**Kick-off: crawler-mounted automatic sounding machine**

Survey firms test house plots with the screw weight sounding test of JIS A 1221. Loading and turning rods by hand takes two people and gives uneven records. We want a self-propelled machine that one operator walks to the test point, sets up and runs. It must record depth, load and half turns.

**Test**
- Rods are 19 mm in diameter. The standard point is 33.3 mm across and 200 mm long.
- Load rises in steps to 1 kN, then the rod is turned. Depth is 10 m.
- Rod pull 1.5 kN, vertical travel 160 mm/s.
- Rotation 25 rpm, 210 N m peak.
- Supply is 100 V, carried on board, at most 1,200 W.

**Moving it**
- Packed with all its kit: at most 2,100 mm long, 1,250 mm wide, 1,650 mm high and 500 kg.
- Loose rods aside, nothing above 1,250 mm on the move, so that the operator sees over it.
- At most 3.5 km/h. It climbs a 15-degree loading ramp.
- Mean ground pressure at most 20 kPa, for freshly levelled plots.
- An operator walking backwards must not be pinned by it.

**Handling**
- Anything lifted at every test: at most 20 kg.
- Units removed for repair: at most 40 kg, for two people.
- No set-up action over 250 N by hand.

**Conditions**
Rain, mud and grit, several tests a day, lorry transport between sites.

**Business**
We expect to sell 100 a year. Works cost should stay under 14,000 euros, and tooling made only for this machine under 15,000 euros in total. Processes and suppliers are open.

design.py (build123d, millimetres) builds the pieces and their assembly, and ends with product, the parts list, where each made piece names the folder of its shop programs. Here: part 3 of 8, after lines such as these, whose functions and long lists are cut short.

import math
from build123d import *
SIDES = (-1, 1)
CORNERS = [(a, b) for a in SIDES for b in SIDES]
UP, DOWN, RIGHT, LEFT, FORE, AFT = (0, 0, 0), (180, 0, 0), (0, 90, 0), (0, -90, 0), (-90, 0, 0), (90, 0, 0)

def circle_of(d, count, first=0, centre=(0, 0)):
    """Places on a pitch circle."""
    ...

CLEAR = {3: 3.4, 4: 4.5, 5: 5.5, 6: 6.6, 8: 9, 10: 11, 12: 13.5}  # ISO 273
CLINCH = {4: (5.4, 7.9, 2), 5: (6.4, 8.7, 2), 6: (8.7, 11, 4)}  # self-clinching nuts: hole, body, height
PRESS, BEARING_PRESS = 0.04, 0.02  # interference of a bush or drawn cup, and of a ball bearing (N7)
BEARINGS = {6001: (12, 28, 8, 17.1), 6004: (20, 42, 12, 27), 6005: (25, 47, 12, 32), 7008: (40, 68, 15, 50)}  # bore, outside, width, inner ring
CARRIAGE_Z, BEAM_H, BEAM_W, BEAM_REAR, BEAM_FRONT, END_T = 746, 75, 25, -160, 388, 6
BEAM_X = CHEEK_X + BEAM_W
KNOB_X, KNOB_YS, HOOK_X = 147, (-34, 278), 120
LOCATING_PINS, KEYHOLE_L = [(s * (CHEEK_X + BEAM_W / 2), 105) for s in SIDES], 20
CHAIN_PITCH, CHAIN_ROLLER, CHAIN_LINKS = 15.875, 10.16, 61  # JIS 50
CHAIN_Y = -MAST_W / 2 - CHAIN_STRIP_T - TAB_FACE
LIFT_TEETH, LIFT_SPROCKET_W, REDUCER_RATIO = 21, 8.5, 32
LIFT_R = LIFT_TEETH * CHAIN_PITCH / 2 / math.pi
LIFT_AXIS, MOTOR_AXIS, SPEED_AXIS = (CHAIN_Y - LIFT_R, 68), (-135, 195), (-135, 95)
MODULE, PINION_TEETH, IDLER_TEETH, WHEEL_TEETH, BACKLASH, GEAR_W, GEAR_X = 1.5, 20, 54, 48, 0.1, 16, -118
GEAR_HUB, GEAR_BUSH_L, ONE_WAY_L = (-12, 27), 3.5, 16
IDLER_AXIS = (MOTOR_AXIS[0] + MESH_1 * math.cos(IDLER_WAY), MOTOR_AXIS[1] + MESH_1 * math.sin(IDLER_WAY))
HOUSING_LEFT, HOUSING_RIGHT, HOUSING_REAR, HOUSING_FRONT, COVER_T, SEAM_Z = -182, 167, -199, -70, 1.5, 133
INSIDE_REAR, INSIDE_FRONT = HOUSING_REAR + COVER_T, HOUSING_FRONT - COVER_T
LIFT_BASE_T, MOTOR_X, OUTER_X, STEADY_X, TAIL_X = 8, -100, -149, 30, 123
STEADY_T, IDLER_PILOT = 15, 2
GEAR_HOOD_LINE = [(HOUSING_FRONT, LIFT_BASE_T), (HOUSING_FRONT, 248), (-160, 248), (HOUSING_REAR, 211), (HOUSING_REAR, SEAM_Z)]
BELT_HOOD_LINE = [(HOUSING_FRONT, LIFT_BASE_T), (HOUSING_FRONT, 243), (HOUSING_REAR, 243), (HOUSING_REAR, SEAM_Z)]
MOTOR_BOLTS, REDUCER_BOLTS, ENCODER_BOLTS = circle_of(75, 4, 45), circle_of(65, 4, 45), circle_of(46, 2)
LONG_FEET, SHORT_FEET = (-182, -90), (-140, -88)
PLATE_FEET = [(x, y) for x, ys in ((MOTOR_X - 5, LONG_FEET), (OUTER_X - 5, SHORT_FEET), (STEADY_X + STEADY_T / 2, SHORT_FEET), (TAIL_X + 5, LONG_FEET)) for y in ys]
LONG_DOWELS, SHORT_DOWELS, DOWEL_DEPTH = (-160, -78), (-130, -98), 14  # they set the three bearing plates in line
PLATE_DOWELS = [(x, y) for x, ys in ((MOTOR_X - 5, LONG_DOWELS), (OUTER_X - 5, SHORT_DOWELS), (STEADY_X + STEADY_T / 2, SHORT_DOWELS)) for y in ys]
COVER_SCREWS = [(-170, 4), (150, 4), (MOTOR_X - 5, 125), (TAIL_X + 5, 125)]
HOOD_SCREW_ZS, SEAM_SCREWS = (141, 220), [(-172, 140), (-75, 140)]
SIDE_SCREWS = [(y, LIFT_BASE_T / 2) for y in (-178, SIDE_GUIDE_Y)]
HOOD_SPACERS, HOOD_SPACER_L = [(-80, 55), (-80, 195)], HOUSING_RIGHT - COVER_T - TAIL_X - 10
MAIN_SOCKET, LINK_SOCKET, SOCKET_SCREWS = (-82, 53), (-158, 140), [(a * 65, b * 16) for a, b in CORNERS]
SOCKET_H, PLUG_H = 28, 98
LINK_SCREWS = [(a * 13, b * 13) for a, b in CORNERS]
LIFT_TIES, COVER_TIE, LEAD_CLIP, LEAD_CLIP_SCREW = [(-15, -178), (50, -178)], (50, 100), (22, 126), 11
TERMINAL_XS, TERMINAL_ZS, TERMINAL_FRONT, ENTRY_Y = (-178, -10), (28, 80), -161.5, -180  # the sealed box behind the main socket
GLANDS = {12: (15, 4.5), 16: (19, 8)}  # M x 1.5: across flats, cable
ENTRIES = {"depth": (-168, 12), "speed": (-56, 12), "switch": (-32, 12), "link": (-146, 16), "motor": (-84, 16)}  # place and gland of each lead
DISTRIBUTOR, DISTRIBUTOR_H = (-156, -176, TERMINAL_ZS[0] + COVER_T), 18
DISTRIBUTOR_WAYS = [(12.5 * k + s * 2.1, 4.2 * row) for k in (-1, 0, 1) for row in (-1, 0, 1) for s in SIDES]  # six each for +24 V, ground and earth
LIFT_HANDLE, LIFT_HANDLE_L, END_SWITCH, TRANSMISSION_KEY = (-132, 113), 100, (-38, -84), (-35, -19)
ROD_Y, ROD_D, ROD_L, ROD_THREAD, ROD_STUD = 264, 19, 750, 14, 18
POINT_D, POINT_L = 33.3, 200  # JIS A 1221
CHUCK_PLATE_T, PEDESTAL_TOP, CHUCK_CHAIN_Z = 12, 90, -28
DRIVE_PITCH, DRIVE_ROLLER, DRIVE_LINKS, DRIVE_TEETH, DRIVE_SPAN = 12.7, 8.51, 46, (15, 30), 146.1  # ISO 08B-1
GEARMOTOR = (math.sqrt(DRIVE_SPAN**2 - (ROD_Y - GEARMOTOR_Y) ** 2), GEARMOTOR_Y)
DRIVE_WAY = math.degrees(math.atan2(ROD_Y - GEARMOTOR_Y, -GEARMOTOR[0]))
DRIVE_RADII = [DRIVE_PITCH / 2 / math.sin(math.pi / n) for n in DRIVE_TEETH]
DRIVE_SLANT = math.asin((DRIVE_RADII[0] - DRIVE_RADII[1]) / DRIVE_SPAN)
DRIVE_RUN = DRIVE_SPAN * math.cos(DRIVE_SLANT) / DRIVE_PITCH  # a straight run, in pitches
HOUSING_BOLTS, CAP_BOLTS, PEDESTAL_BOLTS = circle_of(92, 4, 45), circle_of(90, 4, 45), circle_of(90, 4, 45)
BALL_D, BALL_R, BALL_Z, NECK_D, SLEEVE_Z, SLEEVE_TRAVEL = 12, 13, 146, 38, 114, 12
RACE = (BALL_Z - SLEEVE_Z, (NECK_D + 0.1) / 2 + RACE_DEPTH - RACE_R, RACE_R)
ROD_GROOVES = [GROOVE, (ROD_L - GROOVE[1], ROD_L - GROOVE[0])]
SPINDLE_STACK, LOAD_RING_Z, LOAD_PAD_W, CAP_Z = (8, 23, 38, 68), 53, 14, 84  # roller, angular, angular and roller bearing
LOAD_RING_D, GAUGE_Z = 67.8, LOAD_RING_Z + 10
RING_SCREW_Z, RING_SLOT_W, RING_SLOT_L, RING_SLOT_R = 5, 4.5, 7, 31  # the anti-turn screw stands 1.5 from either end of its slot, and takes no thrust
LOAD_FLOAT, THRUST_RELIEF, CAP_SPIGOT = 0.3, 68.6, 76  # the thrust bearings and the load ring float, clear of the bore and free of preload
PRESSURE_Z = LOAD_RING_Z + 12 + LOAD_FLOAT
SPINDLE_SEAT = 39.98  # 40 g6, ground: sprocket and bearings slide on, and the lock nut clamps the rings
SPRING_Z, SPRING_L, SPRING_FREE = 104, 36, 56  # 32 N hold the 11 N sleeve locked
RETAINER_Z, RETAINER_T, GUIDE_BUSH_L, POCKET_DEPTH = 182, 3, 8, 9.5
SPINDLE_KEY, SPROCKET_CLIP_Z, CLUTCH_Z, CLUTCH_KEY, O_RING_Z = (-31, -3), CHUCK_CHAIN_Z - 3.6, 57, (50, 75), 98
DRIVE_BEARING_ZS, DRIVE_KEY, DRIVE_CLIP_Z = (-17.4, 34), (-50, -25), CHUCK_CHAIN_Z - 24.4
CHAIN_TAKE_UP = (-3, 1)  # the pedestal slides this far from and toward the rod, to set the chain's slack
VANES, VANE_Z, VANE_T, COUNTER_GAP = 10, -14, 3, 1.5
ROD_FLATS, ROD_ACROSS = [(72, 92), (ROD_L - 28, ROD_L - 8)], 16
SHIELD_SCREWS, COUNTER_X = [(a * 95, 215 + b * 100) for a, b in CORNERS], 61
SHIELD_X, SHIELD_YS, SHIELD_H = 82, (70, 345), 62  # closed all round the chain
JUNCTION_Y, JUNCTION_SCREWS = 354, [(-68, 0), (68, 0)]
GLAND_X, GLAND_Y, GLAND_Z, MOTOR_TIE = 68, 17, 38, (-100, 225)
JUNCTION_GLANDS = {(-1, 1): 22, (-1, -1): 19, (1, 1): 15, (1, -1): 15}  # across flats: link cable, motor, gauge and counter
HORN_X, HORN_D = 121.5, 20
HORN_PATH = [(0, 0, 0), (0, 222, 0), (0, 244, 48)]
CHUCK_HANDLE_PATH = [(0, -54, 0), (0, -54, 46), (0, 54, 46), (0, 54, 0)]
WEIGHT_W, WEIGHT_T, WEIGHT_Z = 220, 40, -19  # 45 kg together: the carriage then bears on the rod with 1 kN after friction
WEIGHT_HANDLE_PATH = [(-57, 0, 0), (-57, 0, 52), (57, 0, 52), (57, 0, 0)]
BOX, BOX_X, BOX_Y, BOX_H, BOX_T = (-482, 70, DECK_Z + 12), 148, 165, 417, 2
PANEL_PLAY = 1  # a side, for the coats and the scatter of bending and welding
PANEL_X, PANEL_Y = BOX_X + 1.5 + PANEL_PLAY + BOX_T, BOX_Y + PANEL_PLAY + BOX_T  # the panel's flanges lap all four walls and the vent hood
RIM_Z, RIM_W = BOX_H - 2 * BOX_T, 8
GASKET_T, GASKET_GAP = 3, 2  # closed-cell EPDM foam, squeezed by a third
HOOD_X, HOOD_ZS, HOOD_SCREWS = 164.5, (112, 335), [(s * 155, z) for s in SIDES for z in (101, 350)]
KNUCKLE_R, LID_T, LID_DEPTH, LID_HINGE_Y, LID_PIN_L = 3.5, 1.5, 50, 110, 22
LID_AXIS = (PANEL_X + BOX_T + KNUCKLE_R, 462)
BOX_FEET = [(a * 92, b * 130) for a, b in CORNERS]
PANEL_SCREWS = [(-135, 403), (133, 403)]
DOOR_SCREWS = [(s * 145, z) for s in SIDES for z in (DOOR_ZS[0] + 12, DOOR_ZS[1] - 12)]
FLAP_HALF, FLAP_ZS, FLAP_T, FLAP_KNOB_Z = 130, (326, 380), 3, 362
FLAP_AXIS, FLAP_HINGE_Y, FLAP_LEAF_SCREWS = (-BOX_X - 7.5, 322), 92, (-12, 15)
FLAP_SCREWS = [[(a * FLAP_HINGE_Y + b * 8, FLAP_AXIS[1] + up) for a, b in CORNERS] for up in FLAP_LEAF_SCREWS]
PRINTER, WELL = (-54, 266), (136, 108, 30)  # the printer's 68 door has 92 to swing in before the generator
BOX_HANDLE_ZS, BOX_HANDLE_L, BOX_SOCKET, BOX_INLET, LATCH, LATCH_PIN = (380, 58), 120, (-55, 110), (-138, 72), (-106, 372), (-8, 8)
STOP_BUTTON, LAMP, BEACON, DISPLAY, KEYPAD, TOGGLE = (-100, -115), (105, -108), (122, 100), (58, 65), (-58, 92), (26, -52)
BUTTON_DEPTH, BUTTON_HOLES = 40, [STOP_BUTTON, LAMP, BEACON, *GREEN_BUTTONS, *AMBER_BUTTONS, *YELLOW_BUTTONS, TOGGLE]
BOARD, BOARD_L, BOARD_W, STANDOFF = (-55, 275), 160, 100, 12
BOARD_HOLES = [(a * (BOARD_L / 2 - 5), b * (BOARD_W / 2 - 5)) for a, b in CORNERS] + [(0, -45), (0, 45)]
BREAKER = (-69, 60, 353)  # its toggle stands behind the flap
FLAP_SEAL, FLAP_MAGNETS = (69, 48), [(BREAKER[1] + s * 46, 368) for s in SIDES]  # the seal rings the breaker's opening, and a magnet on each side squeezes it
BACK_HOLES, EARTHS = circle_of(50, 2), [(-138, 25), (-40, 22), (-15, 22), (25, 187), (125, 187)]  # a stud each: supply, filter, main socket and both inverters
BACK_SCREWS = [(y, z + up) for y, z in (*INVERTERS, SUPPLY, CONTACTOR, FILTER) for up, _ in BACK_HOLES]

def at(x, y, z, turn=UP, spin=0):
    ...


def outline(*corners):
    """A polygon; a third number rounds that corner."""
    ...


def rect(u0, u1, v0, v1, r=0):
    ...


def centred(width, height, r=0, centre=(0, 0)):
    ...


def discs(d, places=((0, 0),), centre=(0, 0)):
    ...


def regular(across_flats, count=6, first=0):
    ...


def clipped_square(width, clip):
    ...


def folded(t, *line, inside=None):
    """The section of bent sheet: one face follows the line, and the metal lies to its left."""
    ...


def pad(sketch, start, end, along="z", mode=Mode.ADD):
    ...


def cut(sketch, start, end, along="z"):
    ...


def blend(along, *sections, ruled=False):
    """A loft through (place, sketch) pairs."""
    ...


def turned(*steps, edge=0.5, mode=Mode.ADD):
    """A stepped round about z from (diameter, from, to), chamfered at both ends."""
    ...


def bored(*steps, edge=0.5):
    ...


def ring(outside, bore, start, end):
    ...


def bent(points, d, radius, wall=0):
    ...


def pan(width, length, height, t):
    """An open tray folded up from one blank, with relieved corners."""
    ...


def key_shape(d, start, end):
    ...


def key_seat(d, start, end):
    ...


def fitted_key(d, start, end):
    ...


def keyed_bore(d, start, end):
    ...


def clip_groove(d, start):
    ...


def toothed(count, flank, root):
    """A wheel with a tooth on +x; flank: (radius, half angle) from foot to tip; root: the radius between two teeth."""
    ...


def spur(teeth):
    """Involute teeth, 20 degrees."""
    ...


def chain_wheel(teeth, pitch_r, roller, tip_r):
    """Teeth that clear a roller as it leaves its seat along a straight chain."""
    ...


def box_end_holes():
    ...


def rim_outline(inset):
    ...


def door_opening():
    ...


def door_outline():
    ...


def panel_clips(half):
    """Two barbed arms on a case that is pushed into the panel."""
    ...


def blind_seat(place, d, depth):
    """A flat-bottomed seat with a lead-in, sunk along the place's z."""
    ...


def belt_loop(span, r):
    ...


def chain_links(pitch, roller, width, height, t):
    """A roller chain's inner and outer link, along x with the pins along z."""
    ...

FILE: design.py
# Lift unit

def make_lift_base():
    with BuildPart() as piece:
        left, right = HOUSING_LEFT + COVER_T, HOUSING_RIGHT - COVER_T
        ear = [(162, INSIDE_FRONT), (162, -18, 8), (114, -18, 8), (114, INSIDE_FRONT, 4)]
        pad(outline((left, INSIDE_REAR), (right, INSIDE_REAR), (right, INSIDE_FRONT), *ear, *[(-p[0], *p[1:]) for p in ear[::-1]], (left, INSIDE_FRONT)), 0, LIFT_BASE_T)
        cut(discs(CLEAR[8], [(s * KNOB_X, KNOB_YS[0]) for s in SIDES]), 0, LIFT_BASE_T)
        cut(discs(4, COVER_SCREWS[:2]), INSIDE_REAR, INSIDE_REAR + 12, "y")
        for s, edge in zip(SIDES, (left, right)):
            cut(discs(4, SIDE_SCREWS), edge, edge - s * 10, "x")
        cut(discs(4, [(0, -6), (0, 4)], END_SWITCH), 0, LIFT_BASE_T)
        cut(discs(4, PLATE_DOWELS) + rect(-15, 15, CHAIN_Y - 12, 0, 4), 0, LIFT_BASE_T)
        with Locations(*[at(x, y, 0, DOWN) for x, y in PLATE_FEET]):
            CounterSinkHole(CLEAR[5] / 2, 5.7, counter_sink_angle=90)
    return piece.part


def make_hook_strip():
    with BuildPart() as piece:
        pad(rect(-BEAM_X, BEAM_X, -23, 0), -6, 0, "y")
        cut(discs(CLEAR[6], [(s * HOOK_X, -12) for s in SIDES]), -6, 0, "y")
    return piece.part


def make_side_guide():
    """Under the lift base: the two flank the beam as the unit is slid on."""
    with BuildPart() as piece:
        pad(outline((0, -13), (29, -13, 5), (29, 13, 5), (3, 13), (0, 6)), -10, 0)
    return piece.part


def make_motor_plate():
    with BuildPart() as piece:
        pad(outline((INSIDE_REAR, LIFT_BASE_T), (INSIDE_FRONT, LIFT_BASE_T), (INSIDE_FRONT, 245, 4), (-159, 245), (INSIDE_REAR, 208), (INSIDE_REAR, 100), (-160, 100, 8), (-160, 27, 3), (INSIDE_REAR, 27)), -10, 0, "x")
        cut(discs(50, [MOTOR_AXIS, LIFT_AXIS]), -10, 0, "x")  # pilots
        cut(discs(CLEAR[6], MOTOR_BOLTS, MOTOR_AXIS) + discs(CLEAR[6], REDUCER_BOLTS, LIFT_AXIS), -10, 0, "x")
        cut(discs(6, [IDLER_AXIS]), -10, 0, "x")
        blind_seat(at(-10, *IDLER_AXIS, RIGHT), 16, IDLER_PILOT)
        cut(discs(4, [(-5, y) for y in LONG_DOWELS]), LIFT_BASE_T, LIFT_BASE_T + DOWEL_DEPTH)
        cut(discs(5, [(-5, y) for y in LONG_FEET]), LIFT_BASE_T, LIFT_BASE_T + 16)
        cut(discs(4, [(-5, COVER_SCREWS[2][1])]), INSIDE_REAR, INSIDE_REAR + 12, "y")
    return piece.part


def make_outer_plate():
    with BuildPart() as piece:
        pad(outline((-150, LIFT_BASE_T), (-78, LIFT_BASE_T), (-78, 98, 20), (-150, 98, 20)), -10, 0, "x")
        cut(discs(24, [LIFT_AXIS]) + discs(3, ENCODER_BOLTS, LIFT_AXIS), -10, 0, "x")
        blind_seat(at(0, *LIFT_AXIS, LEFT), 28 - BEARING_PRESS, BEARINGS[6001][2])  # 6001
        cut(discs(4, [(-5, y) for y in SHORT_DOWELS]), LIFT_BASE_T, LIFT_BASE_T + DOWEL_DEPTH)
        cut(discs(5, [(-5, y) for y in SHORT_FEET]), LIFT_BASE_T, LIFT_BASE_T + 16)
    return piece.part


def make_steady_plate():
    with BuildPart() as piece:
        pad(outline((-150, LIFT_BASE_T), (-78, LIFT_BASE_T), (-78, 104, 30), (-150, 104, 30)) - discs(37, [LIFT_AXIS]), 0, STEADY_T, "x")
        blind_seat(at(0, *LIFT_AXIS, RIGHT), 42 - BEARING_PRESS, BEARINGS[6004][2])  # 6004
        cut(discs(5, [(STEADY_T / 2, y) for y in SHORT_FEET]), LIFT_BASE_T, LIFT_BASE_T + 16)
        cut(discs(4, [(STEADY_T / 2, y) for y in SHORT_DOWELS]), LIFT_BASE_T, LIFT_BASE_T + DOWEL_DEPTH)
    return piece.part


def make_tail_plate():
    with BuildPart() as piece:
        pad(outline((INSIDE_REAR, LIFT_BASE_T), (INSIDE_FRONT, LIFT_BASE_T), (INSIDE_FRONT, 240, 4), (INSIDE_REAR, 240, 4)), 0, 10, "x")
        cut(discs(70, [MOTOR_AXIS]) + discs(20, [SPEED_AXIS]) + discs(3, ENCODER_BOLTS, SPEED_AXIS), 0, 10, "x")
        cut(rect(-175, -95, 34, 62, 10), 0, 10, "x")  # air for the motor's fan
        cut(discs(4, HOOD_SPACERS), 0, 10, "x")
        cut(discs(5, [(5, y) for y in LONG_FEET]), LIFT_BASE_T, LIFT_BASE_T + 16)
        cut(discs(4, [(5, z) for z in (COVER_SCREWS[3][1], *HOOD_SCREW_ZS)]), INSIDE_REAR, INSIDE_REAR + 12, "y")
    return piece.part


def make_lift_motor():
    """Along x from its flange."""
    with BuildPart() as piece:
        pad(discs(50), -3, 0, "x")
        pad(centred(98, 98, 42), 0, 38, "x")
        pad(centred(116, 116, 32), 38, 50, "x")
        pad(centred(106, 106, 30), 50, 160, "x")
        for k in range(-3, 4):
            pad(centred(3, 114, 0, (8 * k, 0)) + centred(114, 3, 0, (0, 8 * k)), 50, 160, "x")  # fins
        blend("x", (160, centred(118, 118, 36)), (208, centred(118, 118, 36)), (221, centred(100, 100, 32)), ruled=True)  # brake and fan cover
        blend("y", (-50, rect(43, 130, -37, 47, 8)), (-102, rect(43, 130, -37, 47, 8)), (-110, rect(50, 123, -30, 40, 8)), ruled=True)  # terminal box
        pad(rect(40, 133, -40, 50, 9), -92, -88, "y")
        pad(discs(6, [(55, 35), (118, -25)]), -112, -104, "y")  # lid screws
        pad(discs(22, [(-78, 5)]), 130, 146, "x")  # gland
        pad(discs(7, [(168, 0)]), -61, 61)  # fan cover screws
        for k in range(-3, 4):
            cut(centred(70 - 3 * k * k, 5, 2, (0, 10 * k)), 218, 221, "x")  # air inlet
        cut(discs(17.1), -3, 221, "x")
        cut(discs(6, MOTOR_BOLTS), 0, 12, "x")
    return piece.part


def make_lift_rotor():
    """From the pinion's shoulder."""
    with BuildPart() as piece:
        turned((8, -270, -240), (17, -240, 0), (14, 0, GEAR_W - 0.3))
        fitted_key(14, 1, 15)
        cut(discs(5), 2, GEAR_W)
    return piece.part


def make_motor_pinion():
    with BuildPart() as piece:
        pad(spur(PINION_TEETH), 0, GEAR_W)
        keyed_bore(14, 0, GEAR_W)
    return piece.part


def make_idler_gear():
    with BuildPart() as piece:
        pad(spur(IDLER_TEETH), 0, GEAR_W)
        bored((28 - BEARING_PRESS, 0, GEAR_W))  # 6001
    return piece.part


def make_idler_sleeve():
    with BuildPart() as piece:
        turned((15.98, -8 - IDLER_PILOT, 0), (12, 0, GEAR_W - 0.2), edge=0.3)
        cut(discs(CLEAR[6]), -8 - IDLER_PILOT, GEAR_W)
    return piece.part


def make_hollow_gear():
    with BuildPart() as piece:
        pad(spur(WHEEL_TEETH), 0, GEAR_W)
        turned((36, *GEAR_HUB))
        bored((22 - PRESS, *GEAR_HUB))  # press fit for two HF1616
    return piece.part


def make_gear_bush():
    """Centres the hollow gear on its shaft: the clutches bear no radial load."""
    with BuildPart() as piece:
        turned((22, 0, GEAR_BUSH_L), edge=0.3)
        bored((16.06, 0, GEAR_BUSH_L), edge=0.3)
    return piece.part


def make_one_way_clutch():
    """Both are pressed in from one end, stamped face outward, so that they lock the same way and each backs up the other."""
    with BuildPart() as piece:
        ring(22, 16, 0, ONE_WAY_L)
    return piece.part


def make_transmission_shaft():
    with BuildPart() as piece:
        turned((12, -38, -15), (20, -15, GEAR_HUB[0] - 0.3), (16, GEAR_HUB[0] - 0.3, 31), (12.01, 31, 40), (8, 40, 58))
        clip_groove(16, GEAR_HUB[1])
        key_seat(12, *TRANSMISSION_KEY)
    return piece.part


def make_reducer():
    with BuildPart() as piece:
        turned((50, -3, 0), (80, 0, 74), (60, 74, 78))
        cut(discs(24.1), -3, 25)
        cut(discs(25.1), 25, 78)
        cut(discs(6, REDUCER_BOLTS), 0, 12)
    return piece.part


def make_reducer_input():
    with BuildPart() as piece:
        pad(discs(24), -3, 24.9)
        keyed_bore(12, -3, 21)
    return piece.part


def make_reducer_output():
    """From the sprocket's middle."""
    with BuildPart() as piece:
        turned((25, MOTOR_X + 25.1, -LIFT_SPROCKET_W / 2), (20, -LIFT_SPROCKET_W / 2, 47))
        fitted_key(20, -3, 25)
        clip_groove(20, STEADY_X + 12)
    return piece.part


def make_lift_sprocket():
    with BuildPart() as piece:
        pad(chain_wheel(LIFT_TEETH, LIFT_R, CHAIN_ROLLER, LIFT_R + 5.5), -LIFT_SPROCKET_W / 2, LIFT_SPROCKET_W / 2)
        turned((40, 0, STEADY_X - 4))
        keyed_bore(20, -LIFT_SPROCKET_W / 2, STEADY_X - 4)
    return piece.part


def make_depth_encoder():
    with BuildPart() as piece:
        turned((54, 0, 2), (38, 2, 19))
        cut(discs(14.1) + discs(CLEAR[3], ENCODER_BOLTS), 0, 19)
    return piece.part


def make_depth_encoder_hub():
    with BuildPart() as piece:
        ring(14, 8, 0, 19)
    return piece.part


def make_speed_encoder():
    with BuildPart() as piece:
        turned((54, 0, 2), (38, 2, 32))
        cut(discs(8.1) + discs(CLEAR[3], ENCODER_BOLTS), 0, 20)
    return piece.part


def make_speed_encoder_shaft():
    with BuildPart() as piece:
        turned((8, -29, 19.9))
    return piece.part


def make_encoder_pulley():
    with BuildPart() as piece:
        turned((23, -5, -3.5), (18.6, -3.5, 3.5), (23, 3.5, 10), edge=0.3)
        cut(discs(8), -5, 10)
    return piece.part


def make_encoder_belt():
    with BuildPart() as piece:
        span = math.dist(MOTOR_AXIS, SPEED_AXIS)
        pad(belt_loop(span, 10.3) - belt_loop(span, 9.3), -3, 3)
    return piece.part


def make_end_switch():
    with BuildPart() as piece:
        pad(rect(-9, 9, -14, 21, 2) - discs(CLEAR[4], [(0, -6), (0, 4)]), 0, 10)
    return piece.part


def make_lift_cover():
    with BuildPart() as piece:
        pad(rect(HOUSING_LEFT + COVER_T, HOUSING_RIGHT - COVER_T, 0, SEAM_Z - 0.5), 0, COVER_T, "y")
        cut(discs(CLEAR[4], [*COVER_SCREWS, LEAD_CLIP]) + discs(CLINCH[4][0], SOCKET_SCREWS, MAIN_SOCKET), 0, COVER_T, "y")
        cut(centred(112, 35, 3, MAIN_SOCKET), 0, COVER_T, "y")  # size 24B connector
    return piece.part


def make_terminal_box():
    # Seal-welded to its ends and to the cover, it keeps rain, grit and chain oil off the socket's terminals; it is wired through the socket's opening
    with BuildPart() as channel:
        low, high = TERMINAL_ZS
        pad(folded(COVER_T, (INSIDE_REAR, low), (TERMINAL_FRONT, low), (TERMINAL_FRONT, high), (INSIDE_REAR, high)), *TERMINAL_XS, "x")
        for x, d in ENTRIES.values():
            cut(discs(d + 0.3, [(x, ENTRY_Y)]), high - COVER_T, high)
    return channel.part


def make_terminal_box_end():
    with BuildPart() as wall:
        low, high = TERMINAL_ZS
        pad(outline((INSIDE_REAR, low), (TERMINAL_FRONT, low, 3), (TERMINAL_FRONT, high, 3), (INSIDE_REAR, high)), -COVER_T / 2, COVER_T / 2, "x")
    return wall.part


def make_seam_tab():
    """Behind the cover's top edge, it takes a screw of the gear hood."""
    with BuildPart() as tab:
        pad(rect(-7, 7, -22, 7, 2) - discs(4), 0, 4, "y")
    return tab.part


def make_cable_gland(d):
    with BuildPart() as gland:
        across, cable = GLANDS[d]
        turned((d, -8, 0), (across - 1, 0, 15), (across - 5, 17, 18), edge=0)
        pad(regular(across), 0, 4)
        pad(regular(across), 8, 14)
        cut(discs(cable), -8, 18)
    return gland.part


def make_gland_nut(d):
    with BuildPart() as nut:
        pad(regular(GLANDS[d][0]) - discs(d), 0, 4)
    return nut.part


def make_distribution_block():
    # Takes the shared wires, so that each terminal of the socket has one
    with BuildPart() as block:
        pad(centred(37.5, 21.6, 1), 0, DISTRIBUTOR_H)
        cut(discs(3, DISTRIBUTOR_WAYS), DISTRIBUTOR_H - 2, DISTRIBUTOR_H)
    return block.part


def make_gear_hood():
    with BuildPart() as piece:
        pad(folded(COVER_T, *GEAR_HOOD_LINE), HOUSING_LEFT + COVER_T, -64, "x")
        cut(discs(CLEAR[4], SEAM_SCREWS), HOUSING_REAR, INSIDE_REAR, "y")
        cut(discs(24, [LINK_SOCKET]) + discs(CLEAR[3], LINK_SCREWS, LINK_SOCKET), INSIDE_FRONT, HOUSING_FRONT, "y")
    return piece.part


def make_gear_hood_side():
    with BuildPart() as piece:
        pad(outline((HOUSING_FRONT, 0), *[(*p, 3) for p in GEAR_HOOD_LINE[1:-1]], (HOUSING_REAR, 0)), 0, COVER_T, "x")
        cut(discs(CLEAR[4], circle_of(LIFT_HANDLE_L, 2), LIFT_HANDLE) + discs(CLEAR[4], SIDE_SCREWS), 0, COVER_T, "x")
    return piece.part


def make_belt_hood():
    with BuildPart() as piece:
        pad(folded(COVER_T, *BELT_HOOD_LINE), TAIL_X - 1, HOUSING_RIGHT - COVER_T, "x")
        cut(discs(CLEAR[4], [(TAIL_X + 5, z) for z in HOOD_SCREW_ZS]), HOUSING_REAR, INSIDE_REAR, "y")
    return piece.part


def make_belt_hood_side():
    with BuildPart() as piece:
        pad(outline((HOUSING_FRONT, 0), *[(*p, 3) for p in BELT_HOOD_LINE[1:-1]], (HOUSING_REAR, 0)), -COVER_T, 0, "x")
        cut(discs(CLEAR[4], circle_of(LIFT_HANDLE_L, 2), LIFT_HANDLE) + discs(CLEAR[4], SIDE_SCREWS + HOOD_SPACERS), -COVER_T, 0, "x")
    return piece.part


def make_hood_spacer():
    with BuildPart() as spacer:
        pad(regular(7), 0, HOOD_SPACER_L)
        pad(discs(4), -8, 0)
        cut(discs(4), HOOD_SPACER_L - 10, HOOD_SPACER_L)
    return spacer.part


def make_lift_handle():
    with BuildPart() as piece:
        half = LIFT_HANDLE_L / 2
        bent([(0, -half, 0), (0, -half, 39), (0, half, 39), (0, half, 0)], 8, 12)
        cut(discs(4, [(0, -half), (0, half)]), 0, 10)
    return piece.part


def make_main_socket():
    with BuildPart() as piece:
        pad(centred(140, 44, 5), 0, 10)
        pad(centred(120, 43, 6), 10, SOCKET_H)
        cut(discs(CLEAR[4], SOCKET_SCREWS), 0, 10)
        for s in SIDES:
            pad(outline((s * 25, -29), (s * 76, -29, 14), (s * 76, 29, 14), (s * 25, 29), (s * 25, 21), (s * 70, 21, 3), (s * 70, -21, 3), (s * 25, -21)), 14, 27)  # levers
    return piece.part

def make_socket_cover():
    """Hinged to the socket; it stands open while the plug is in."""
    with BuildPart() as piece:
        for s in SIDES:
            pad(rect(22, 34, 2, 10, 2), s * 30, s * 44, "x")
        pad(rect(-61, 61, 32, 77, 6), 3, 17)
        cut(rect(-58, 58, 35, 74, 3), 6, 17)
        for k in range(-2, 3):
            pad(centred(2, 41, 0, (20 * k, 54.5)), 6, 10)  # ribs
    return piece.part


def make_main_plug():
    with BuildPart() as piece:
        blend("z", (0, centred(120, 43, 6)), (42, centred(120, 43, 6)), (68, centred(56, 42, 10)), ruled=True)
        pad(regular(36), 68, 76)
        turned((34, 76, 90), (26, 96, PLUG_H), edge=0)
        for z in (79, 85):
            cut(discs(36) - discs(31), z, z + 2)  # the gland nut's ribs
        pad(discs(8, [(s * 45, 12) for s in SIDES]), -26, 26, "y")  # locking pegs
    return piece.part


def make_link_socket():
    with BuildPart() as piece:
        pad(centred(34, 34, 4) - discs(3, LINK_SCREWS), 0, 5)
        turned((23, -8, 18))
    return piece.part


# Chuck unit

def make_chuck_plate():
    with BuildPart() as piece:
        half = [(160, 58, 20), (160, 300, 10), (BEAM_X, 310, 10), (BEAM_X, BEAM_FRONT + END_T, 4)]
        pad(outline(*half, *[(-x, y, r) for x, y, r in half[::-1]]), 0, CHUCK_PLATE_T)
        cut(discs(80, [(0, ROD_Y)]) + discs(CLEAR[6], HOUSING_BOLTS, (0, ROD_Y)) + discs(8, [(COUNTER_X, ROD_Y)]), 0, CHUCK_PLATE_T)
        for d, (x, y) in [(60.3, (0, 0)), *[(CLEAR[8], bolt) for bolt in PEDESTAL_BOLTS]]:
            slot = rect(CHAIN_TAKE_UP[0] - d / 2, CHAIN_TAKE_UP[1] + d / 2, -d / 2, d / 2, d / 2)
            cut(Pos(GEARMOTOR[0] + x, GEARMOTOR[1] + y) * Rot(0, 0, DRIVE_WAY) * slot, 0, CHUCK_PLATE_T)
        cut(discs(CLEAR[8], [(s * KNOB_X, KNOB_YS[1]) for s in SIDES]), 0, CHUCK_PLATE_T)
        for x, y in LOCATING_PINS:
            cut(Pos(x, y) * (rect(-5.5, 5.5, -KEYHOLE_L, 5.5, 5.5) + discs(20, [(0, -KEYHOLE_L)])), 0, CHUCK_PLATE_T)  # keyholes
        cut(discs(4, SHIELD_SCREWS) + discs(4, JUNCTION_SCREWS, (0, JUNCTION_Y)), 0, CHUCK_PLATE_T)
    return piece.part


def make_weight_horn():
    with BuildPart() as piece:
        bent(HORN_PATH, HORN_D, 30)
    return piece.part


def make_chuck_handle():
    with BuildPart() as piece:
        bent(CHUCK_HANDLE_PATH, 12, 20)
    return piece.part


def make_chuck_housing():
    with BuildPart() as piece:
        turned((79.95, 0, CHUCK_PLATE_T), (104, CHUCK_PLATE_T, CAP_Z))
        bored((62, 0, SPINDLE_STACK[0]), (68, *SPINDLE_STACK[:2]), (THRUST_RELIEF, SPINDLE_STACK[1], PRESSURE_Z), (CAP_SPIGOT, PRESSURE_Z, CAP_Z))  # seal; NU1008
        cut(discs(6, HOUSING_BOLTS), CHUCK_PLATE_T, CHUCK_PLATE_T + 18)
        cut(discs(6, CAP_BOLTS), CAP_Z - 16, CAP_Z)
        cut(discs(7, [(0, GAUGE_Z)]), 0, 60, "x")  # open to the wide bore, so that the ring goes in with its cable on
        cut(discs(4, [(0, LOAD_RING_Z + RING_SCREW_Z)]), -60, 0, "x")  # this screw's tip keeps the load ring from turning
    return piece.part


def make_chuck_cap():
    with BuildPart() as piece:
        spigot, top = PRESSURE_Z + 3 - CAP_Z, SLEEVE_Z - SLEEVE_TRAVEL - CAP_Z
        turned((CAP_SPIGOT - 0.05, spigot, 0), (104, 0, 8), (72, 8, top), edge=0.3)
        bored((68, spigot, -0.5), (60, -0.5, 11), (62, 11, top), edge=0.3)  # NU1008; seal
        cut(discs(CLEAR[6], CAP_BOLTS), 0, 8)
    return piece.part


def make_spindle():
    """A cone leads its collar into the lower seal."""
    with BuildPart() as piece:
        top = RETAINER_Z + RETAINER_T + 4
        turned((SPINDLE_SEAT, -38, -2), (42.6, -2, -1.8), (45, 1.5, SPINDLE_STACK[0]), (SPINDLE_SEAT, SPINDLE_STACK[0], 80), (37.6, 80, 83), (40, 83, 91), (NECK_D, 92, RETAINER_Z), (35, RETAINER_Z, top))
        bored((19.5, -38, top), edge=1)
        revolve(Plane.XZ * rect(17.85, NECK_D, O_RING_Z - 1, O_RING_Z + 1), Axis.Z, mode=Mode.SUBTRACT)  # O-ring, squeezed 20%
        clip_groove(40, SPROCKET_CLIP_Z - 1.85)
        clip_groove(35, RETAINER_Z + RETAINER_T)
        key_seat(40, *SPINDLE_KEY)
        floor = NECK_D / 2 - POCKET_DEPTH
        for k in range(3):  # the drill's point leaves a lip that keeps each ball from falling in
            pocket = Plane(at(0, 0, BALL_Z, spin=120 * k))
            revolve(pocket * outline((floor - 3.67, 0), (25, 0), (25, BALL_D / 2 + 0.1), (floor, BALL_D / 2 + 0.1)), Axis(pocket.origin, pocket.x_dir), mode=Mode.SUBTRACT)
    return piece.part


def make_load_ring():
    """Two pads below and two above, crosswise: rod thrust bends the ring between them."""
    with BuildPart() as piece:
        turned((LOAD_RING_D, 0, 12), edge=0.3)
        bored((54, 0, 12), edge=0.3)
        cut(centred(RING_SLOT_W, RING_SLOT_L, RING_SLOT_W / 2, (0, RING_SCREW_Z)), -40, -RING_SLOT_R, "x")
        for s in SIDES:
            cut(rect(-40, 40, s * LOAD_PAD_W / 2, s * 40), 0, 2)
            cut(rect(s * LOAD_PAD_W / 2, s * 40, -40, 40), 10, 12)
    return piece.part


def make_strain_gauge():
    # Enamelled leads, glued round the ring, join the two into one bridge
    with BuildPart() as piece:
        pad(centred(5, 9), 0, 0.3)
    return piece.part


def make_gauge_grommet():
    with BuildPart() as piece:
        turned((7.6, -8, 0), (11, 0, 3))
        cut(discs(4), -8, 3)
    return piece.part


def make_pressure_plate():
    with BuildPart() as piece:
        turned((CAP_SPIGOT - 0.2, 0, 3), edge=0.3)
        bored((54, 0, 3), edge=0.3)
    return piece.part


def make_spring_seat():
    """Also the upper seal's running face."""
    with BuildPart() as piece:
        turned((45, 0, 12))
        bored((NECK_D + 0.1, 0, 12), edge=0.3)
    return piece.part


def make_spindle_o_ring():
    with BuildPart() as piece:
        Torus(18.25, 0.75)
    return piece.part


def make_sleeve_spring():
    with BuildPart() as piece:
        ring(46, 41, 0, SPRING_L)
    return piece.part


def make_chuck_sleeve():
    """Its land holds the balls in the rod's grooves; pressed down, it lets them out."""
    with BuildPart() as piece:
        top = RETAINER_Z - SLEEVE_Z
        turned((120, 0, 6), (70, 6, 13), (62, 15, 52), (56, 54, top), edge=1)
        bored((48, 0, 26), (NECK_D + 0.1, 26, 36), (45, 39.5, top - GUIDE_BUSH_L), (46, top - GUIDE_BUSH_L, top))
        with Locations((0, 0, RACE[0])):
            Torus(*RACE[1:], mode=Mode.SUBTRACT)
    return piece.part


def make_sleeve_bush():
    # With the land it guides the sleeve over 42, so that a push on one side of the flange can't cock it
    with BuildPart() as piece:
        turned((46 + PRESS, -GUIDE_BUSH_L, 0), edge=0.3)
        bored((NECK_D + 0.1, -GUIDE_BUSH_L, 0), edge=0.3)
    return piece.part


def make_sleeve_retainer():
    with BuildPart() as piece:
        ring(50, 35.3, 0, RETAINER_T)
    return piece.part


def make_chuck_ball():
    with BuildPart() as piece:
        Sphere(BALL_D / 2)
    return piece.part


def make_spindle_lock_nut():
    with BuildPart() as piece:
        turned((50, 0, 1), (58, 3, 9), edge=0)
        cut(discs(40) + discs(6, circle_of(58, 4)), 0, 9)
    return piece.part


def make_pedestal():
    """Houses the one-way clutch and the drive shaft's bearings."""
    with BuildPart() as piece:
        low, high = DRIVE_BEARING_ZS
        turned((60, low, CHUCK_PLATE_T), (110, CHUCK_PLATE_T, PEDESTAL_TOP))
        bored((47 - BEARING_PRESS, low, low + 12), (42, low + 12, high), (47 - BEARING_PRESS, high, high + 12), (72, high + 12, PEDESTAL_TOP))  # 6005
        cut(discs(CLEAR[8], PEDESTAL_BOLTS), CHUCK_PLATE_T, PEDESTAL_TOP)
    return piece.part


def make_drive_shaft():
    with BuildPart() as piece:
        shoulder = DRIVE_BEARING_ZS[1] + 12
        turned((25, DRIVE_CLIP_Z - 4, shoulder), (31, shoulder, shoulder + 1), (64, shoulder + 1, 79))
        bored((38, CLUTCH_Z - 5, CLUTCH_Z), (52 - BEARING_PRESS, CLUTCH_Z, 78.5), (53, 79, 80), edge=0)  # CSK25PP
        cut(key_shape(20, *CLUTCH_KEY), 24, 32, "x")  # the 6 x 6 key of the clutch's outer ring goes in through the wall
        clip_groove(25, DRIVE_CLIP_Z - 1.3)
        key_seat(25, *DRIVE_KEY)
    return piece.part


def make_chuck_clutch():
    with BuildPart() as piece:
        pad(discs(52) - rect(24, 27, -3, 3) - rect(0, 14.5, -4, 4), 0, 15)  # keyways 6 x 2, and DIN 6885 sheet 3
        bored((25, 0, 15))
    return piece.part


def make_gearmotor():
    with BuildPart() as piece:
        pad(discs(71.95), -3, 0)
        pad(centred(124, 124, 10), 0, 12)
        pad(discs(13, [(a * 52, b * 52) for a, b in CORNERS]), 12, 22)
        pad(centred(114, 114, 36), 12, 54)  # gear case
        pad(centred(116, 116, 22), 54, 64)
        pad(centred(96, 96, 28), 64, 156)
        for k in range(-3, 4):
            pad(centred(3, 104, 0, (8 * k, 0)) + centred(104, 3, 0, (0, 8 * k)), 64, 156)  # fins
        blend("z", (156, centred(116, 108, 30)), (196, centred(116, 108, 30)), (208, centred(100, 92, 28)), ruled=True)  # fan cover
        for d in (30, 50, 70):
            cut(discs(d + 10) - discs(d) - centred(5, 90) - centred(90, 5), 204, 208)
        pad(rect(-40, 40, 88, 168, 8), -108, -45, "x")  # terminal box
        pad(discs(20, [(-85, 0)]), 74, 88)  # gland
        pad(discs(7, [(s * 20, 164) for s in SIDES]), 50, 60, "x")  # fan cover screws
        cut(discs(25.1), -3, 40)
        cut(discs(8, PEDESTAL_BOLTS), 0, 14)
    return piece.part


def make_gearmotor_shaft():
    with BuildPart() as piece:
        turned((25, -37, 39.9))
        pad(key_shape(25, -36, -8), 9.4, 14.4, "x")  # low key 8 x 5, DIN 6885 sheet 3
    return piece.part


def make_drive_sprocket():
    with BuildPart() as piece:
        pad(Rot(0, 0, 180 / DRIVE_TEETH[0]) * chain_wheel(DRIVE_TEETH[0], DRIVE_RADII[0], DRIVE_ROLLER, 33.1), -3.6, 3.6)
        pad(discs(45), 0, 24.4)
        keyed_bore(25, -3.6, 24.4)
    return piece.part


def make_chuck_sprocket():
    with BuildPart() as piece:
        pad(Rot(0, 0, 180 / DRIVE_TEETH[1]) * chain_wheel(DRIVE_TEETH[1], DRIVE_RADII[1], DRIVE_ROLLER, 63.5), -3.6, 3.6)
        pad(discs(60), 0, 26)
        keyed_bore(40, -3.6, 26)
    return piece.part


def make_chuck_chain():
    (r1, r2), (n1, n2), slant = DRIVE_RADII, DRIVE_TEETH, math.degrees(DRIVE_SLANT)
    wrap = n2 * (0.5 - slant / 180)
    pins = []
    for k in range(DRIVE_LINKS):
        if k < DRIVE_RUN:
            pins.append(Vector(k * DRIVE_PITCH, r1).rotate(Axis.Z, -slant))
        elif k < DRIVE_RUN + wrap:
            pins.append(Vector(DRIVE_SPAN, 0) + Vector(0, r2).rotate(Axis.Z, -slant - (k - DRIVE_RUN) * 360 / n2))
        elif k < 2 * DRIVE_RUN + wrap:
            pins.append(Vector(DRIVE_SPAN, 0) + Vector((DRIVE_RUN + wrap - k) * DRIVE_PITCH, -r2).rotate(Axis.Z, slant))
        else:
            pins.append(Vector(0, -r1).rotate(Axis.Z, slant - (k - 2 * DRIVE_RUN - wrap) * 360 / n1))
    links = [at(*((p + q) / 2), spin=math.degrees(math.atan2(q.Y - p.Y, q.X - p.X))) for p, q in zip(pins, pins[1:] + pins[:1])]
    kinds = chain_links(DRIVE_PITCH, DRIVE_ROLLER, 7.75, 11.8, 1.6)
    return Part([place * kinds[k % 2] for k, place in enumerate(links)])


def make_mud_shield():
    with BuildPart() as piece:
        pad(folded(1.5, (-104, -1.5), (-SHIELD_X, -1.5), (-SHIELD_X, -SHIELD_H), (SHIELD_X, -SHIELD_H), (SHIELD_X, -1.5), (104, -1.5)), *SHIELD_YS, "y")
        cut(discs(24, [(0, ROD_Y)]), -63, -58)
        cut(discs(CLEAR[4], SHIELD_SCREWS), -2, 0)
    return piece.part


def make_shield_end():
    # Keeps fingers from the chain and the vane wheel
    with BuildPart() as wall:
        pad(outline((-SHIELD_X, -0.5), (-SHIELD_X, -SHIELD_H, 3), (SHIELD_X, -SHIELD_H, 3), (SHIELD_X, -0.5)), -0.75, 0.75, "y")
    return wall.part


def make_vane_wheel():
    # Vanes and gaps are each 19 wide under the counter's 8 face
    with BuildPart() as piece:
        half = math.pi / VANES / 2
        pad(toothed(VANES, [(COUNTER_X - 11, half), (COUNTER_X + 7, half)], COUNTER_X - 11) - discs(60.2), 0, VANE_T)
    return piece.part


def make_turn_counter():
    """Counts the vanes, five to a half turn of the rod; its thread sets the gap."""
    with BuildPart() as piece:
        pad(discs(8), VANE_Z + VANE_T + COUNTER_GAP, 24)
        pad(regular(13), CHUCK_PLATE_T, CHUCK_PLATE_T + 4)
    return piece.part


def make_junction_box():
    with BuildPart() as piece:
        pad(centred(148, 24, 4) - discs(CLEAR[4], JUNCTION_SCREWS), 0, 3)
        pad(centred(120, 64, 5), 0, 50)
        pad(centred(122, 66, 6), 50, 58)
        for (a, b), across in JUNCTION_GLANDS.items():
            pad(Pos(b * GLAND_Y, GLAND_Z) * regular(across), 0, a * GLAND_X, "x")
    return piece.part


def make_tie_mount():
    with BuildPart() as piece:
        pad(centred(19, 19, 2), 0, 1.5)
        pad(rect(-5, 5, 1.5, 5) - rect(-3, 3, 1.5, 3.5), -3, 3, "x")
    return piece.part


def make_square_weight():
    with BuildPart() as piece:
        pad(clipped_square(WEIGHT_W, 20), -WEIGHT_T / 2, WEIGHT_T / 2)
    return piece.part


def make_octagon_weight():
    with BuildPart() as piece:
        pad(clipped_square(WEIGHT_W, 41), -WEIGHT_T / 2, WEIGHT_T / 2)
    return piece.part


def make_weight_handle():
    with BuildPart() as piece:
        bent(WEIGHT_HANDLE_PATH, 12, 20)
    return piece.part


def make_rod():
    # Hardened through, and then straightened on a press
    with BuildPart() as piece:
        turned((ROD_D, 0, ROD_L), edge=0.3)
        turned((11.4, ROD_L - 2, ROD_L + 4), (ROD_THREAD, ROD_L + 4, ROD_L + ROD_STUD), edge=1.2)
        revolve(Plane.XZ * (rect(5, 6.2, ROD_L, ROD_L + 4) - rect(5.7, 8, ROD_L, ROD_L + 4, 0.4)), Axis.Z)  # the relief's corners are rounded
        for start, end in ROD_FLATS:  # for a spanner
            cut(centred(ROD_D + 2, ROD_D) - centred(ROD_ACROSS, ROD_D), start, end)
        cut(discs(ROD_THREAD), 0, ROD_STUD + 7)
        for k in range(3):
            side = Plane(Rot(0, 0, 120 * k) * Pos(BALL_R - 0.05, 0, 0) * Plane.XZ.location)
            for start, end in ROD_GROOVES:
                r = BALL_D / 2
                revolve(side * outline((0, start - r), (r, start - r, r), (r, end + r, r), (0, end + r)), Axis(side.origin, (0, 0, 1)), mode=Mode.SUBTRACT)
    return piece.part


def make_screw_point():
    """A square spike with one twist over its length."""
    with BuildPart() as piece:
        widths = [19, 24, 28.5, 32, POINT_D, 32.5, 31, 29, 26.5, 24, 21, 18, 15, 12, 8.5, 5, 1.5]  # across corners
        step = (POINT_L - 8) / (len(widths) - 1)
        blend("z", *[(-8 - k * step, outline(*circle_of(d, 4, -22.5 * k))) for k, d in enumerate(widths)])
        turned((ROD_D + 1, -8, 0), (ROD_THREAD, 0, ROD_STUD), edge=0)
    return piece.part


# Control box

def make_box_body():
    with BuildPart() as piece:
        pad(folded(BOX_T, (-BOX_X, BOX_Y - BOX_T), (-BOX_X, -BOX_Y), (BOX_X, -BOX_Y)), 0, RIM_Z)
        cut(door_opening() + centred(36, 32, 3, BREAKER[1:]), -BOX_X, 0, "x")
        cut(discs(CLINCH[4][0], DOOR_SCREWS) + discs(CLEAR[3], FLAP_SCREWS[0]), -BOX_X, 0, "x")
        cut(box_end_holes() + centred(WELL[0] - 2 * BOX_T, WELL[1] - 2 * BOX_T, 2, PRINTER), -BOX_Y, 0, "y")
    return piece.part


def make_box_rim():
    # Carries the panel's gasket
    with BuildPart() as piece:
        pad(rim_outline(0) - rim_outline(RIM_W), -BOX_T, 0)
    return piece.part


def make_panel_gasket():
    with BuildPart() as piece:
        pad(rim_outline(0) - rim_outline(RIM_W), 0, GASKET_T)
    return piece.part


def make_printer_well():
    # Its corners, like the panel's, are welded shut
    with BuildPart() as piece:
        pan(*WELL, BOX_T)
        cut(centred(102.4, 76.4, 1), 0, BOX_T)
    return piece.part


def make_breaker_bracket():
    with BuildPart() as piece:
        wall = BOX_T - BOX_X - BREAKER[0]
        pad(folded(BOX_T, (0, 16), (0, -23), (wall, -23), (wall, -38)), -34, 34, "y")
        cut(discs(CLEAR[4], BACK_HOLES), 0, BOX_T, "x")
    return piece.part


def make_box_end():
    with BuildPart() as piece:
        pad(rect(-BOX_X, BOX_X, 0, BOX_H - 2 * BOX_T) - box_end_holes(), BOX_Y - BOX_T, BOX_Y, "y")
        cut(centred(112, 35, 3, BOX_SOCKET) + discs(CLINCH[4][0], SOCKET_SCREWS, BOX_SOCKET), 0, BOX_Y, "y")  # size 24B connector
    return piece.part


def make_tie_bar():
    # The looms are tied to it
    with BuildPart() as piece:
        pad(discs(6), BOX_T - BOX_Y, BOX_Y - BOX_T, "y")
    return piece.part


def make_box_back():
    with BuildPart() as piece:
        pad(folded(BOX_T, (4 - BOX_X, 0), (BOX_X, 0), (BOX_X, RIM_Z)), BOX_T - BOX_Y, BOX_Y - BOX_T, "y")
        cut(discs(CLEAR[4], BACK_SCREWS) + discs(CLEAR[3], BOARD_HOLES, BOARD) + discs(CLINCH[4][0], HOOD_SCREWS), 0, BOX_X, "x")
        cut(discs(24, [BOX_INLET]) + discs(CLEAR[3], LINK_SCREWS, BOX_INLET), 0, BOX_X, "x")
        cut(discs(CLINCH[6][0], BOX_FEET), 0, BOX_T)
        for k in range(-5, 6):
            cut(centred(70, 5, 2, (50, 18 * k)), 0, BOX_T)  # air in under the inverters
            cut(centred(50, 5, 2, (60, 250 + 12 * k)), 0, BOX_X, "x")  # air out behind the hood
    return piece.part


def make_vent_hood():
    """Tucked under the panel's flange, it sheds rain past the vents and the screws of the back wall."""
    with BuildPart() as piece:
        (low, high), wall = HOOD_ZS, BOX_X + 1.5
        pad(folded(1.5, (wall, low - 19), (wall, low), (HOOD_X, low), (HOOD_X, high), (wall, high), (wall, BOX_H - 12)), BOX_T - BOX_Y, BOX_Y - BOX_T, "y")
        cut(discs(CLEAR[4], HOOD_SCREWS), BOX_X, wall, "x")
        cut(rect(-140, 140, low - 30, low + 8, 2), BOX_X, HOOD_X, "x")  # open below, between two feet
    return piece.part


def make_vent_baffle():
    # Round the vents, inside the hood and open only below: it shuts the hood's ends against blown rain
    with BuildPart() as piece:
        side, low, high = BOX_Y - BOX_T, HOOD_ZS[0] + 3.5, HOOD_ZS[1] - 3.5
        pad(folded(1.5, (side, low), (side, high), (-side, high), (-side, low)), BOX_X, HOOD_X - 1.5, "x")
    return piece.part


def make_box_panel():
    with BuildPart() as piece:
        pan(2 * PANEL_X, 2 * PANEL_Y, 24, BOX_T)
        mirror(about=Plane.XY, mode=Mode.REPLACE)
        cut(discs(7.5, PANEL_SCREWS, (0, -BOX_H)), -PANEL_Y, PANEL_Y, "y")
        cut(discs(22.3, BUTTON_HOLES), -BOX_T, 0)  # IEC 60947-5-1
        cut(centred(88.4, 120.4, 1, DISPLAY) + centred(84.4, 84.4, 1, KEYPAD), -BOX_T, 0)
    return piece.part


def make_panel_screw():
    """Its shoulder seats on the wall and holds the panel down, without drawing the flange in."""
    with BuildPart() as screw:
        turned((4, -6, 0), (7, 0, 4), (10, 4, 6.4), edge=0.4)
        cut(regular(2.5), 4.4, 6.4)
    return screw.part


def make_hinge_rail():
    with BuildPart() as piece:
        pad(rect(BOX_T - BOX_Y, BOX_Y - BOX_T, BOX_H - 20, LID_AXIS[1] - KNUCKLE_R - LID_T - 0.5, 3), 0, BOX_T, "x")
    return piece.part


def make_box_door():
    with BuildPart() as piece:
        pad(door_outline(), -BOX_T, 0, "x")
    return piece.part


def make_door_gasket():
    with BuildPart() as piece:
        pad(door_outline() - door_opening() - discs(10, DOOR_SCREWS), -GASKET_T, 0, "x")
    return piece.part


def make_earth_stud():
    with BuildPart() as piece:
        turned((5.5, 0, 1), (4, 1, 14), edge=0)
    return piece.part


def make_earth_tab():
    with BuildPart() as piece:
        pad(discs(9), 0, 1.5)
        pad(centred(6.3, 0.8), 1.5, 11)
    return piece.part


def make_breaker_flap():
    with BuildPart() as piece:
        pad(rect(-FLAP_HALF, FLAP_HALF, *FLAP_ZS, 3) - discs(CLEAR[3], [*FLAP_SCREWS[1], (0, FLAP_KNOB_Z)]), -FLAP_T, 0, "x")
    return piece.part


def make_flap_gasket():
    with BuildPart() as piece:
        pad(centred(*FLAP_SEAL, 4, BREAKER[1:]) - centred(FLAP_SEAL[0] - 10, FLAP_SEAL[1] - 10, 2, BREAKER[1:]), -GASKET_T, 0, "x")
    return piece.part


def make_flap_magnet():
    with BuildPart() as magnet:
        pad(discs(20), 0, GASKET_GAP)
    return magnet.part


def make_flap_knob():
    with BuildPart() as piece:
        turned((8, 0, 6), (15, 8, 15), edge=1)
        cut(discs(3), 0, 8)
    return piece.part


def make_flap_hinge():
    """About its pin, which lies along y."""
    with BuildPart() as piece:
        pad(rect(4.5, 7.5, -17, -4), -15, 15, "y")
        for s in SIDES:
            pad(discs(6) + outline((-1, -2), (4.5, -8), (7.5, -4), (2, 1)), s * 7.2, s * 15, "y")
        pad(discs(2.5), -15, 15, "y")
        cut(discs(3, [(s * 8, FLAP_LEAF_SCREWS[0]) for s in SIDES]), 4.5, 7.5, "x")
    return piece.part


def make_flap_leaf():
    with BuildPart() as piece:
        pad(rect(-15, 15, 4, 20, 2) - discs(3, [(s * 8, FLAP_LEAF_SCREWS[1]) for s in SIDES]), -0.5, 2.5, "x")
        pad(discs(6) + rect(-0.5, 2.5, 0, 5) - discs(2.6), -7, 7, "y")
    return piece.part


def make_box_lid():
    """Drawn shut, about its hinge pins: it laps the panel, and the latches hook into its ears."""
    with BuildPart() as piece:
        front, side, top = -LID_AXIS[0] - PANEL_X - 1 - LID_T, PANEL_Y + 1 + LID_T, -KNUCKLE_R
        ear, catch = LATCH[0] - LID_AXIS[0], LATCH[1] + 33 - LID_AXIS[1]
        pad(folded(LID_T, (side, -LID_DEPTH), (side, top), (-side, top), (-side, -LID_DEPTH)), front + 4, top - 1, "x")
        pad(folded(LID_T, (top - 1, top), (front, top), (front, -LID_DEPTH)), 4 - side, side - 4, "y")
        for s in SIDES:
            pad(rect(ear - 14, ear + 14, catch - 6, -20, 4) + rect(front, front + 4, -LID_DEPTH, top - 6), s * side, s * (side - LID_T), "y")
        cut(rect(ear - 8, ear + 8, catch, catch + 7, 0.8), -side, side, "y")
    return piece.part


def make_lid_hinge():
    """About its pin, which lies along y."""
    with BuildPart() as piece:
        pad(rect(-KNUCKLE_R, 2 - KNUCKLE_R, -30, -4.5), -30, 30, "y")
        pad(discs(2 * KNUCKLE_R) + rect(-KNUCKLE_R, 2 - KNUCKLE_R, -5, 0), -30, -0.1, "y")
        pad(discs(3), -30, LID_PIN_L, "y")
    return piece.part


def make_lid_leaf():
    with BuildPart() as piece:
        pad(rect(-30, -4.5, -KNUCKLE_R, 2 - KNUCKLE_R), -30, 30, "y")
        pad(discs(2 * KNUCKLE_R) + rect(-5, 0, -KNUCKLE_R, 2 - KNUCKLE_R) - discs(3.1), 0.1, 30, "y")
    return piece.part


def make_lid_buffer():
    with BuildPart() as piece:
        turned((16, 0, LID_AXIS[1] - KNUCKLE_R - LID_T - BOX_H), edge=1)
    return piece.part


def make_box_handle():
    with BuildPart() as piece:
        half = BOX_HANDLE_L / 2
        bent([(-half, 0, 0), (-half, 0, 32), (half, 0, 32), (half, 0, 0)], 16, 16)
        cut(discs(5, [(-half, 0), (half, 0)]), 0, 10)
    return piece.part


def make_lid_latch():
    with BuildPart() as piece:
        pad(centred(24, 28, 3) - discs(3, [(0, -8), (0, 8)]), 0, 4)
        for s in SIDES:
            pad(rect(-13, 8, 2, 12, 2), s * 7.2, s * 10, "x")
        pad(discs(2.5, [LATCH_PIN]), -10, 10, "x")
    return piece.part


def make_latch_hook():
    with BuildPart() as piece:
        pad(outline((-12, 6, 1), (33, 6), (33, PANEL_PLAY + 2.6), (36, PANEL_PLAY + 2.6), (36, 10, 3), (-12, 10, 1)) - discs(2.6, [LATCH_PIN]), -7, 7, "x")
    return piece.part


def make_box_foot():
    with BuildPart() as piece:
        turned((6, -7, 0), (25, 0, 10))
        cut(discs(6), 3, 10)
    return piece.part


def make_mains_inlet():
    with BuildPart() as piece:
        pad(centred(34, 34, 4) - discs(3, LINK_SCREWS), 0, 5)
        turned((23, -8, 10))
    return piece.part


def make_stop_button():
    with BuildPart() as piece:
        turned((20, -BUTTON_DEPTH, -14), (22, -14, 0), (29, 0, 12), (20, 12, 18), (32, 18, 30), edge=2)
    return piece.part


def make_green_button():
    with BuildPart() as piece:
        turned((20, -BUTTON_DEPTH, -14), (22, -14, 0), (29, 0, 7), (25, 8, 16), edge=2)
    return piece.part


def make_amber_button():
    with BuildPart() as piece:
        turned((20, -BUTTON_DEPTH, -14), (22, -14, 0), (29, 0, 7), (25, 8, 16), edge=2)
    return piece.part


def make_yellow_button():
    with BuildPart() as piece:
        turned((20, -BUTTON_DEPTH, -14), (22, -14, 0), (29, 0, 7), (25, 8, 16), edge=2)
    return piece.part


def make_mode_switch():
    with BuildPart() as piece:
        turned((20, -BUTTON_DEPTH, -14), (22, -14, 0), (26, 0, 2), (14, 2, 8), edge=1)
        with Locations(at(0, 0, 5, (-15, 0, 0))):
            Cone(4, 2.5, 20, align=(Align.CENTER, Align.CENTER, Align.MIN))
    return piece.part


def make_power_lamp():
    with BuildPart() as piece:
        turned((20, -BUTTON_DEPTH, -14), (22, -14, 0), (28, 0, 7), edge=2)
    return piece.part


def make_alarm_lamp():
    with BuildPart() as piece:
        turned((20, -BUTTON_DEPTH, -14), (22, -14, 0), (26, 0, 12), (32, 12, 36), edge=1)
    return piece.part


def make_ring_nut():
    with BuildPart() as piece:
        pad(discs(29) - discs(22) - discs(3, circle_of(29, 8)), -6, 0)
    return piece.part


def make_display():
    with BuildPart() as piece:
        pad(centred(98, 130, 3), 0, 4)
        pad(centred(88, 120, 1), -32, 0)
        cut(centred(80, 112), 3, 4)
        panel_clips(44)
    return piece.part


def make_keypad():
    with BuildPart() as piece:
        pad(centred(94, 94, 3), 0, 3)
        pad(centred(84, 84, 1), -14, 0)
        panel_clips(42)
        with Locations((0, 0, 3)), GridLocations(20, 20, 4, 4):
            Box(15, 15, 3)
    return piece.part


def make_printer():
    """Its paper door opens to the front."""
    with BuildPart() as piece:
        pad(centred(112, 86, 3), 0, 10)
        pad(centred(102, 76, 1), -52, 0)
        cut(centred(96, 70, 3) - centred(94, 68, 2), 9, 10)
        cut(centred(64, 4, 1.5, (0, -22)) + centred(24, 8, 3, (0, 27)), 6, 10)  # paper slot and door catch
        panel_clips(51)
    return piece.part


def make_inverter():
    with BuildPart() as piece:
        pad(centred(128, 68, 3), 0, 130)
        for k in range(-3, 4):
            cut(centred(130, 5, 0, (0, 9 * k)), 12, 40)  # heat sink
        cut(centred(24, 44, 2, (38, 0)), 128, 130)
        cut(discs(4, BACK_HOLES), 0, 10)
    return piece.part


def make_power_supply():
    with BuildPart() as piece:
        pad(centred(99, 40, 1), 0, 97)
        cut(discs(4, BACK_HOLES), 0, 10)
    return piece.part


def make_contactor():
    with BuildPart() as piece:
        pad(centred(78, 45, 2), 0, 60)
        pad(centred(36, 45, 2), 60, 82)
        cut(discs(4, BACK_HOLES), 0, 10)
    return piece.part


def make_noise_filter():
    with BuildPart() as piece:
        pad(centred(90, 42, 3), 0, 40)
        cut(discs(4, BACK_HOLES), 0, 10)
    return piece.part
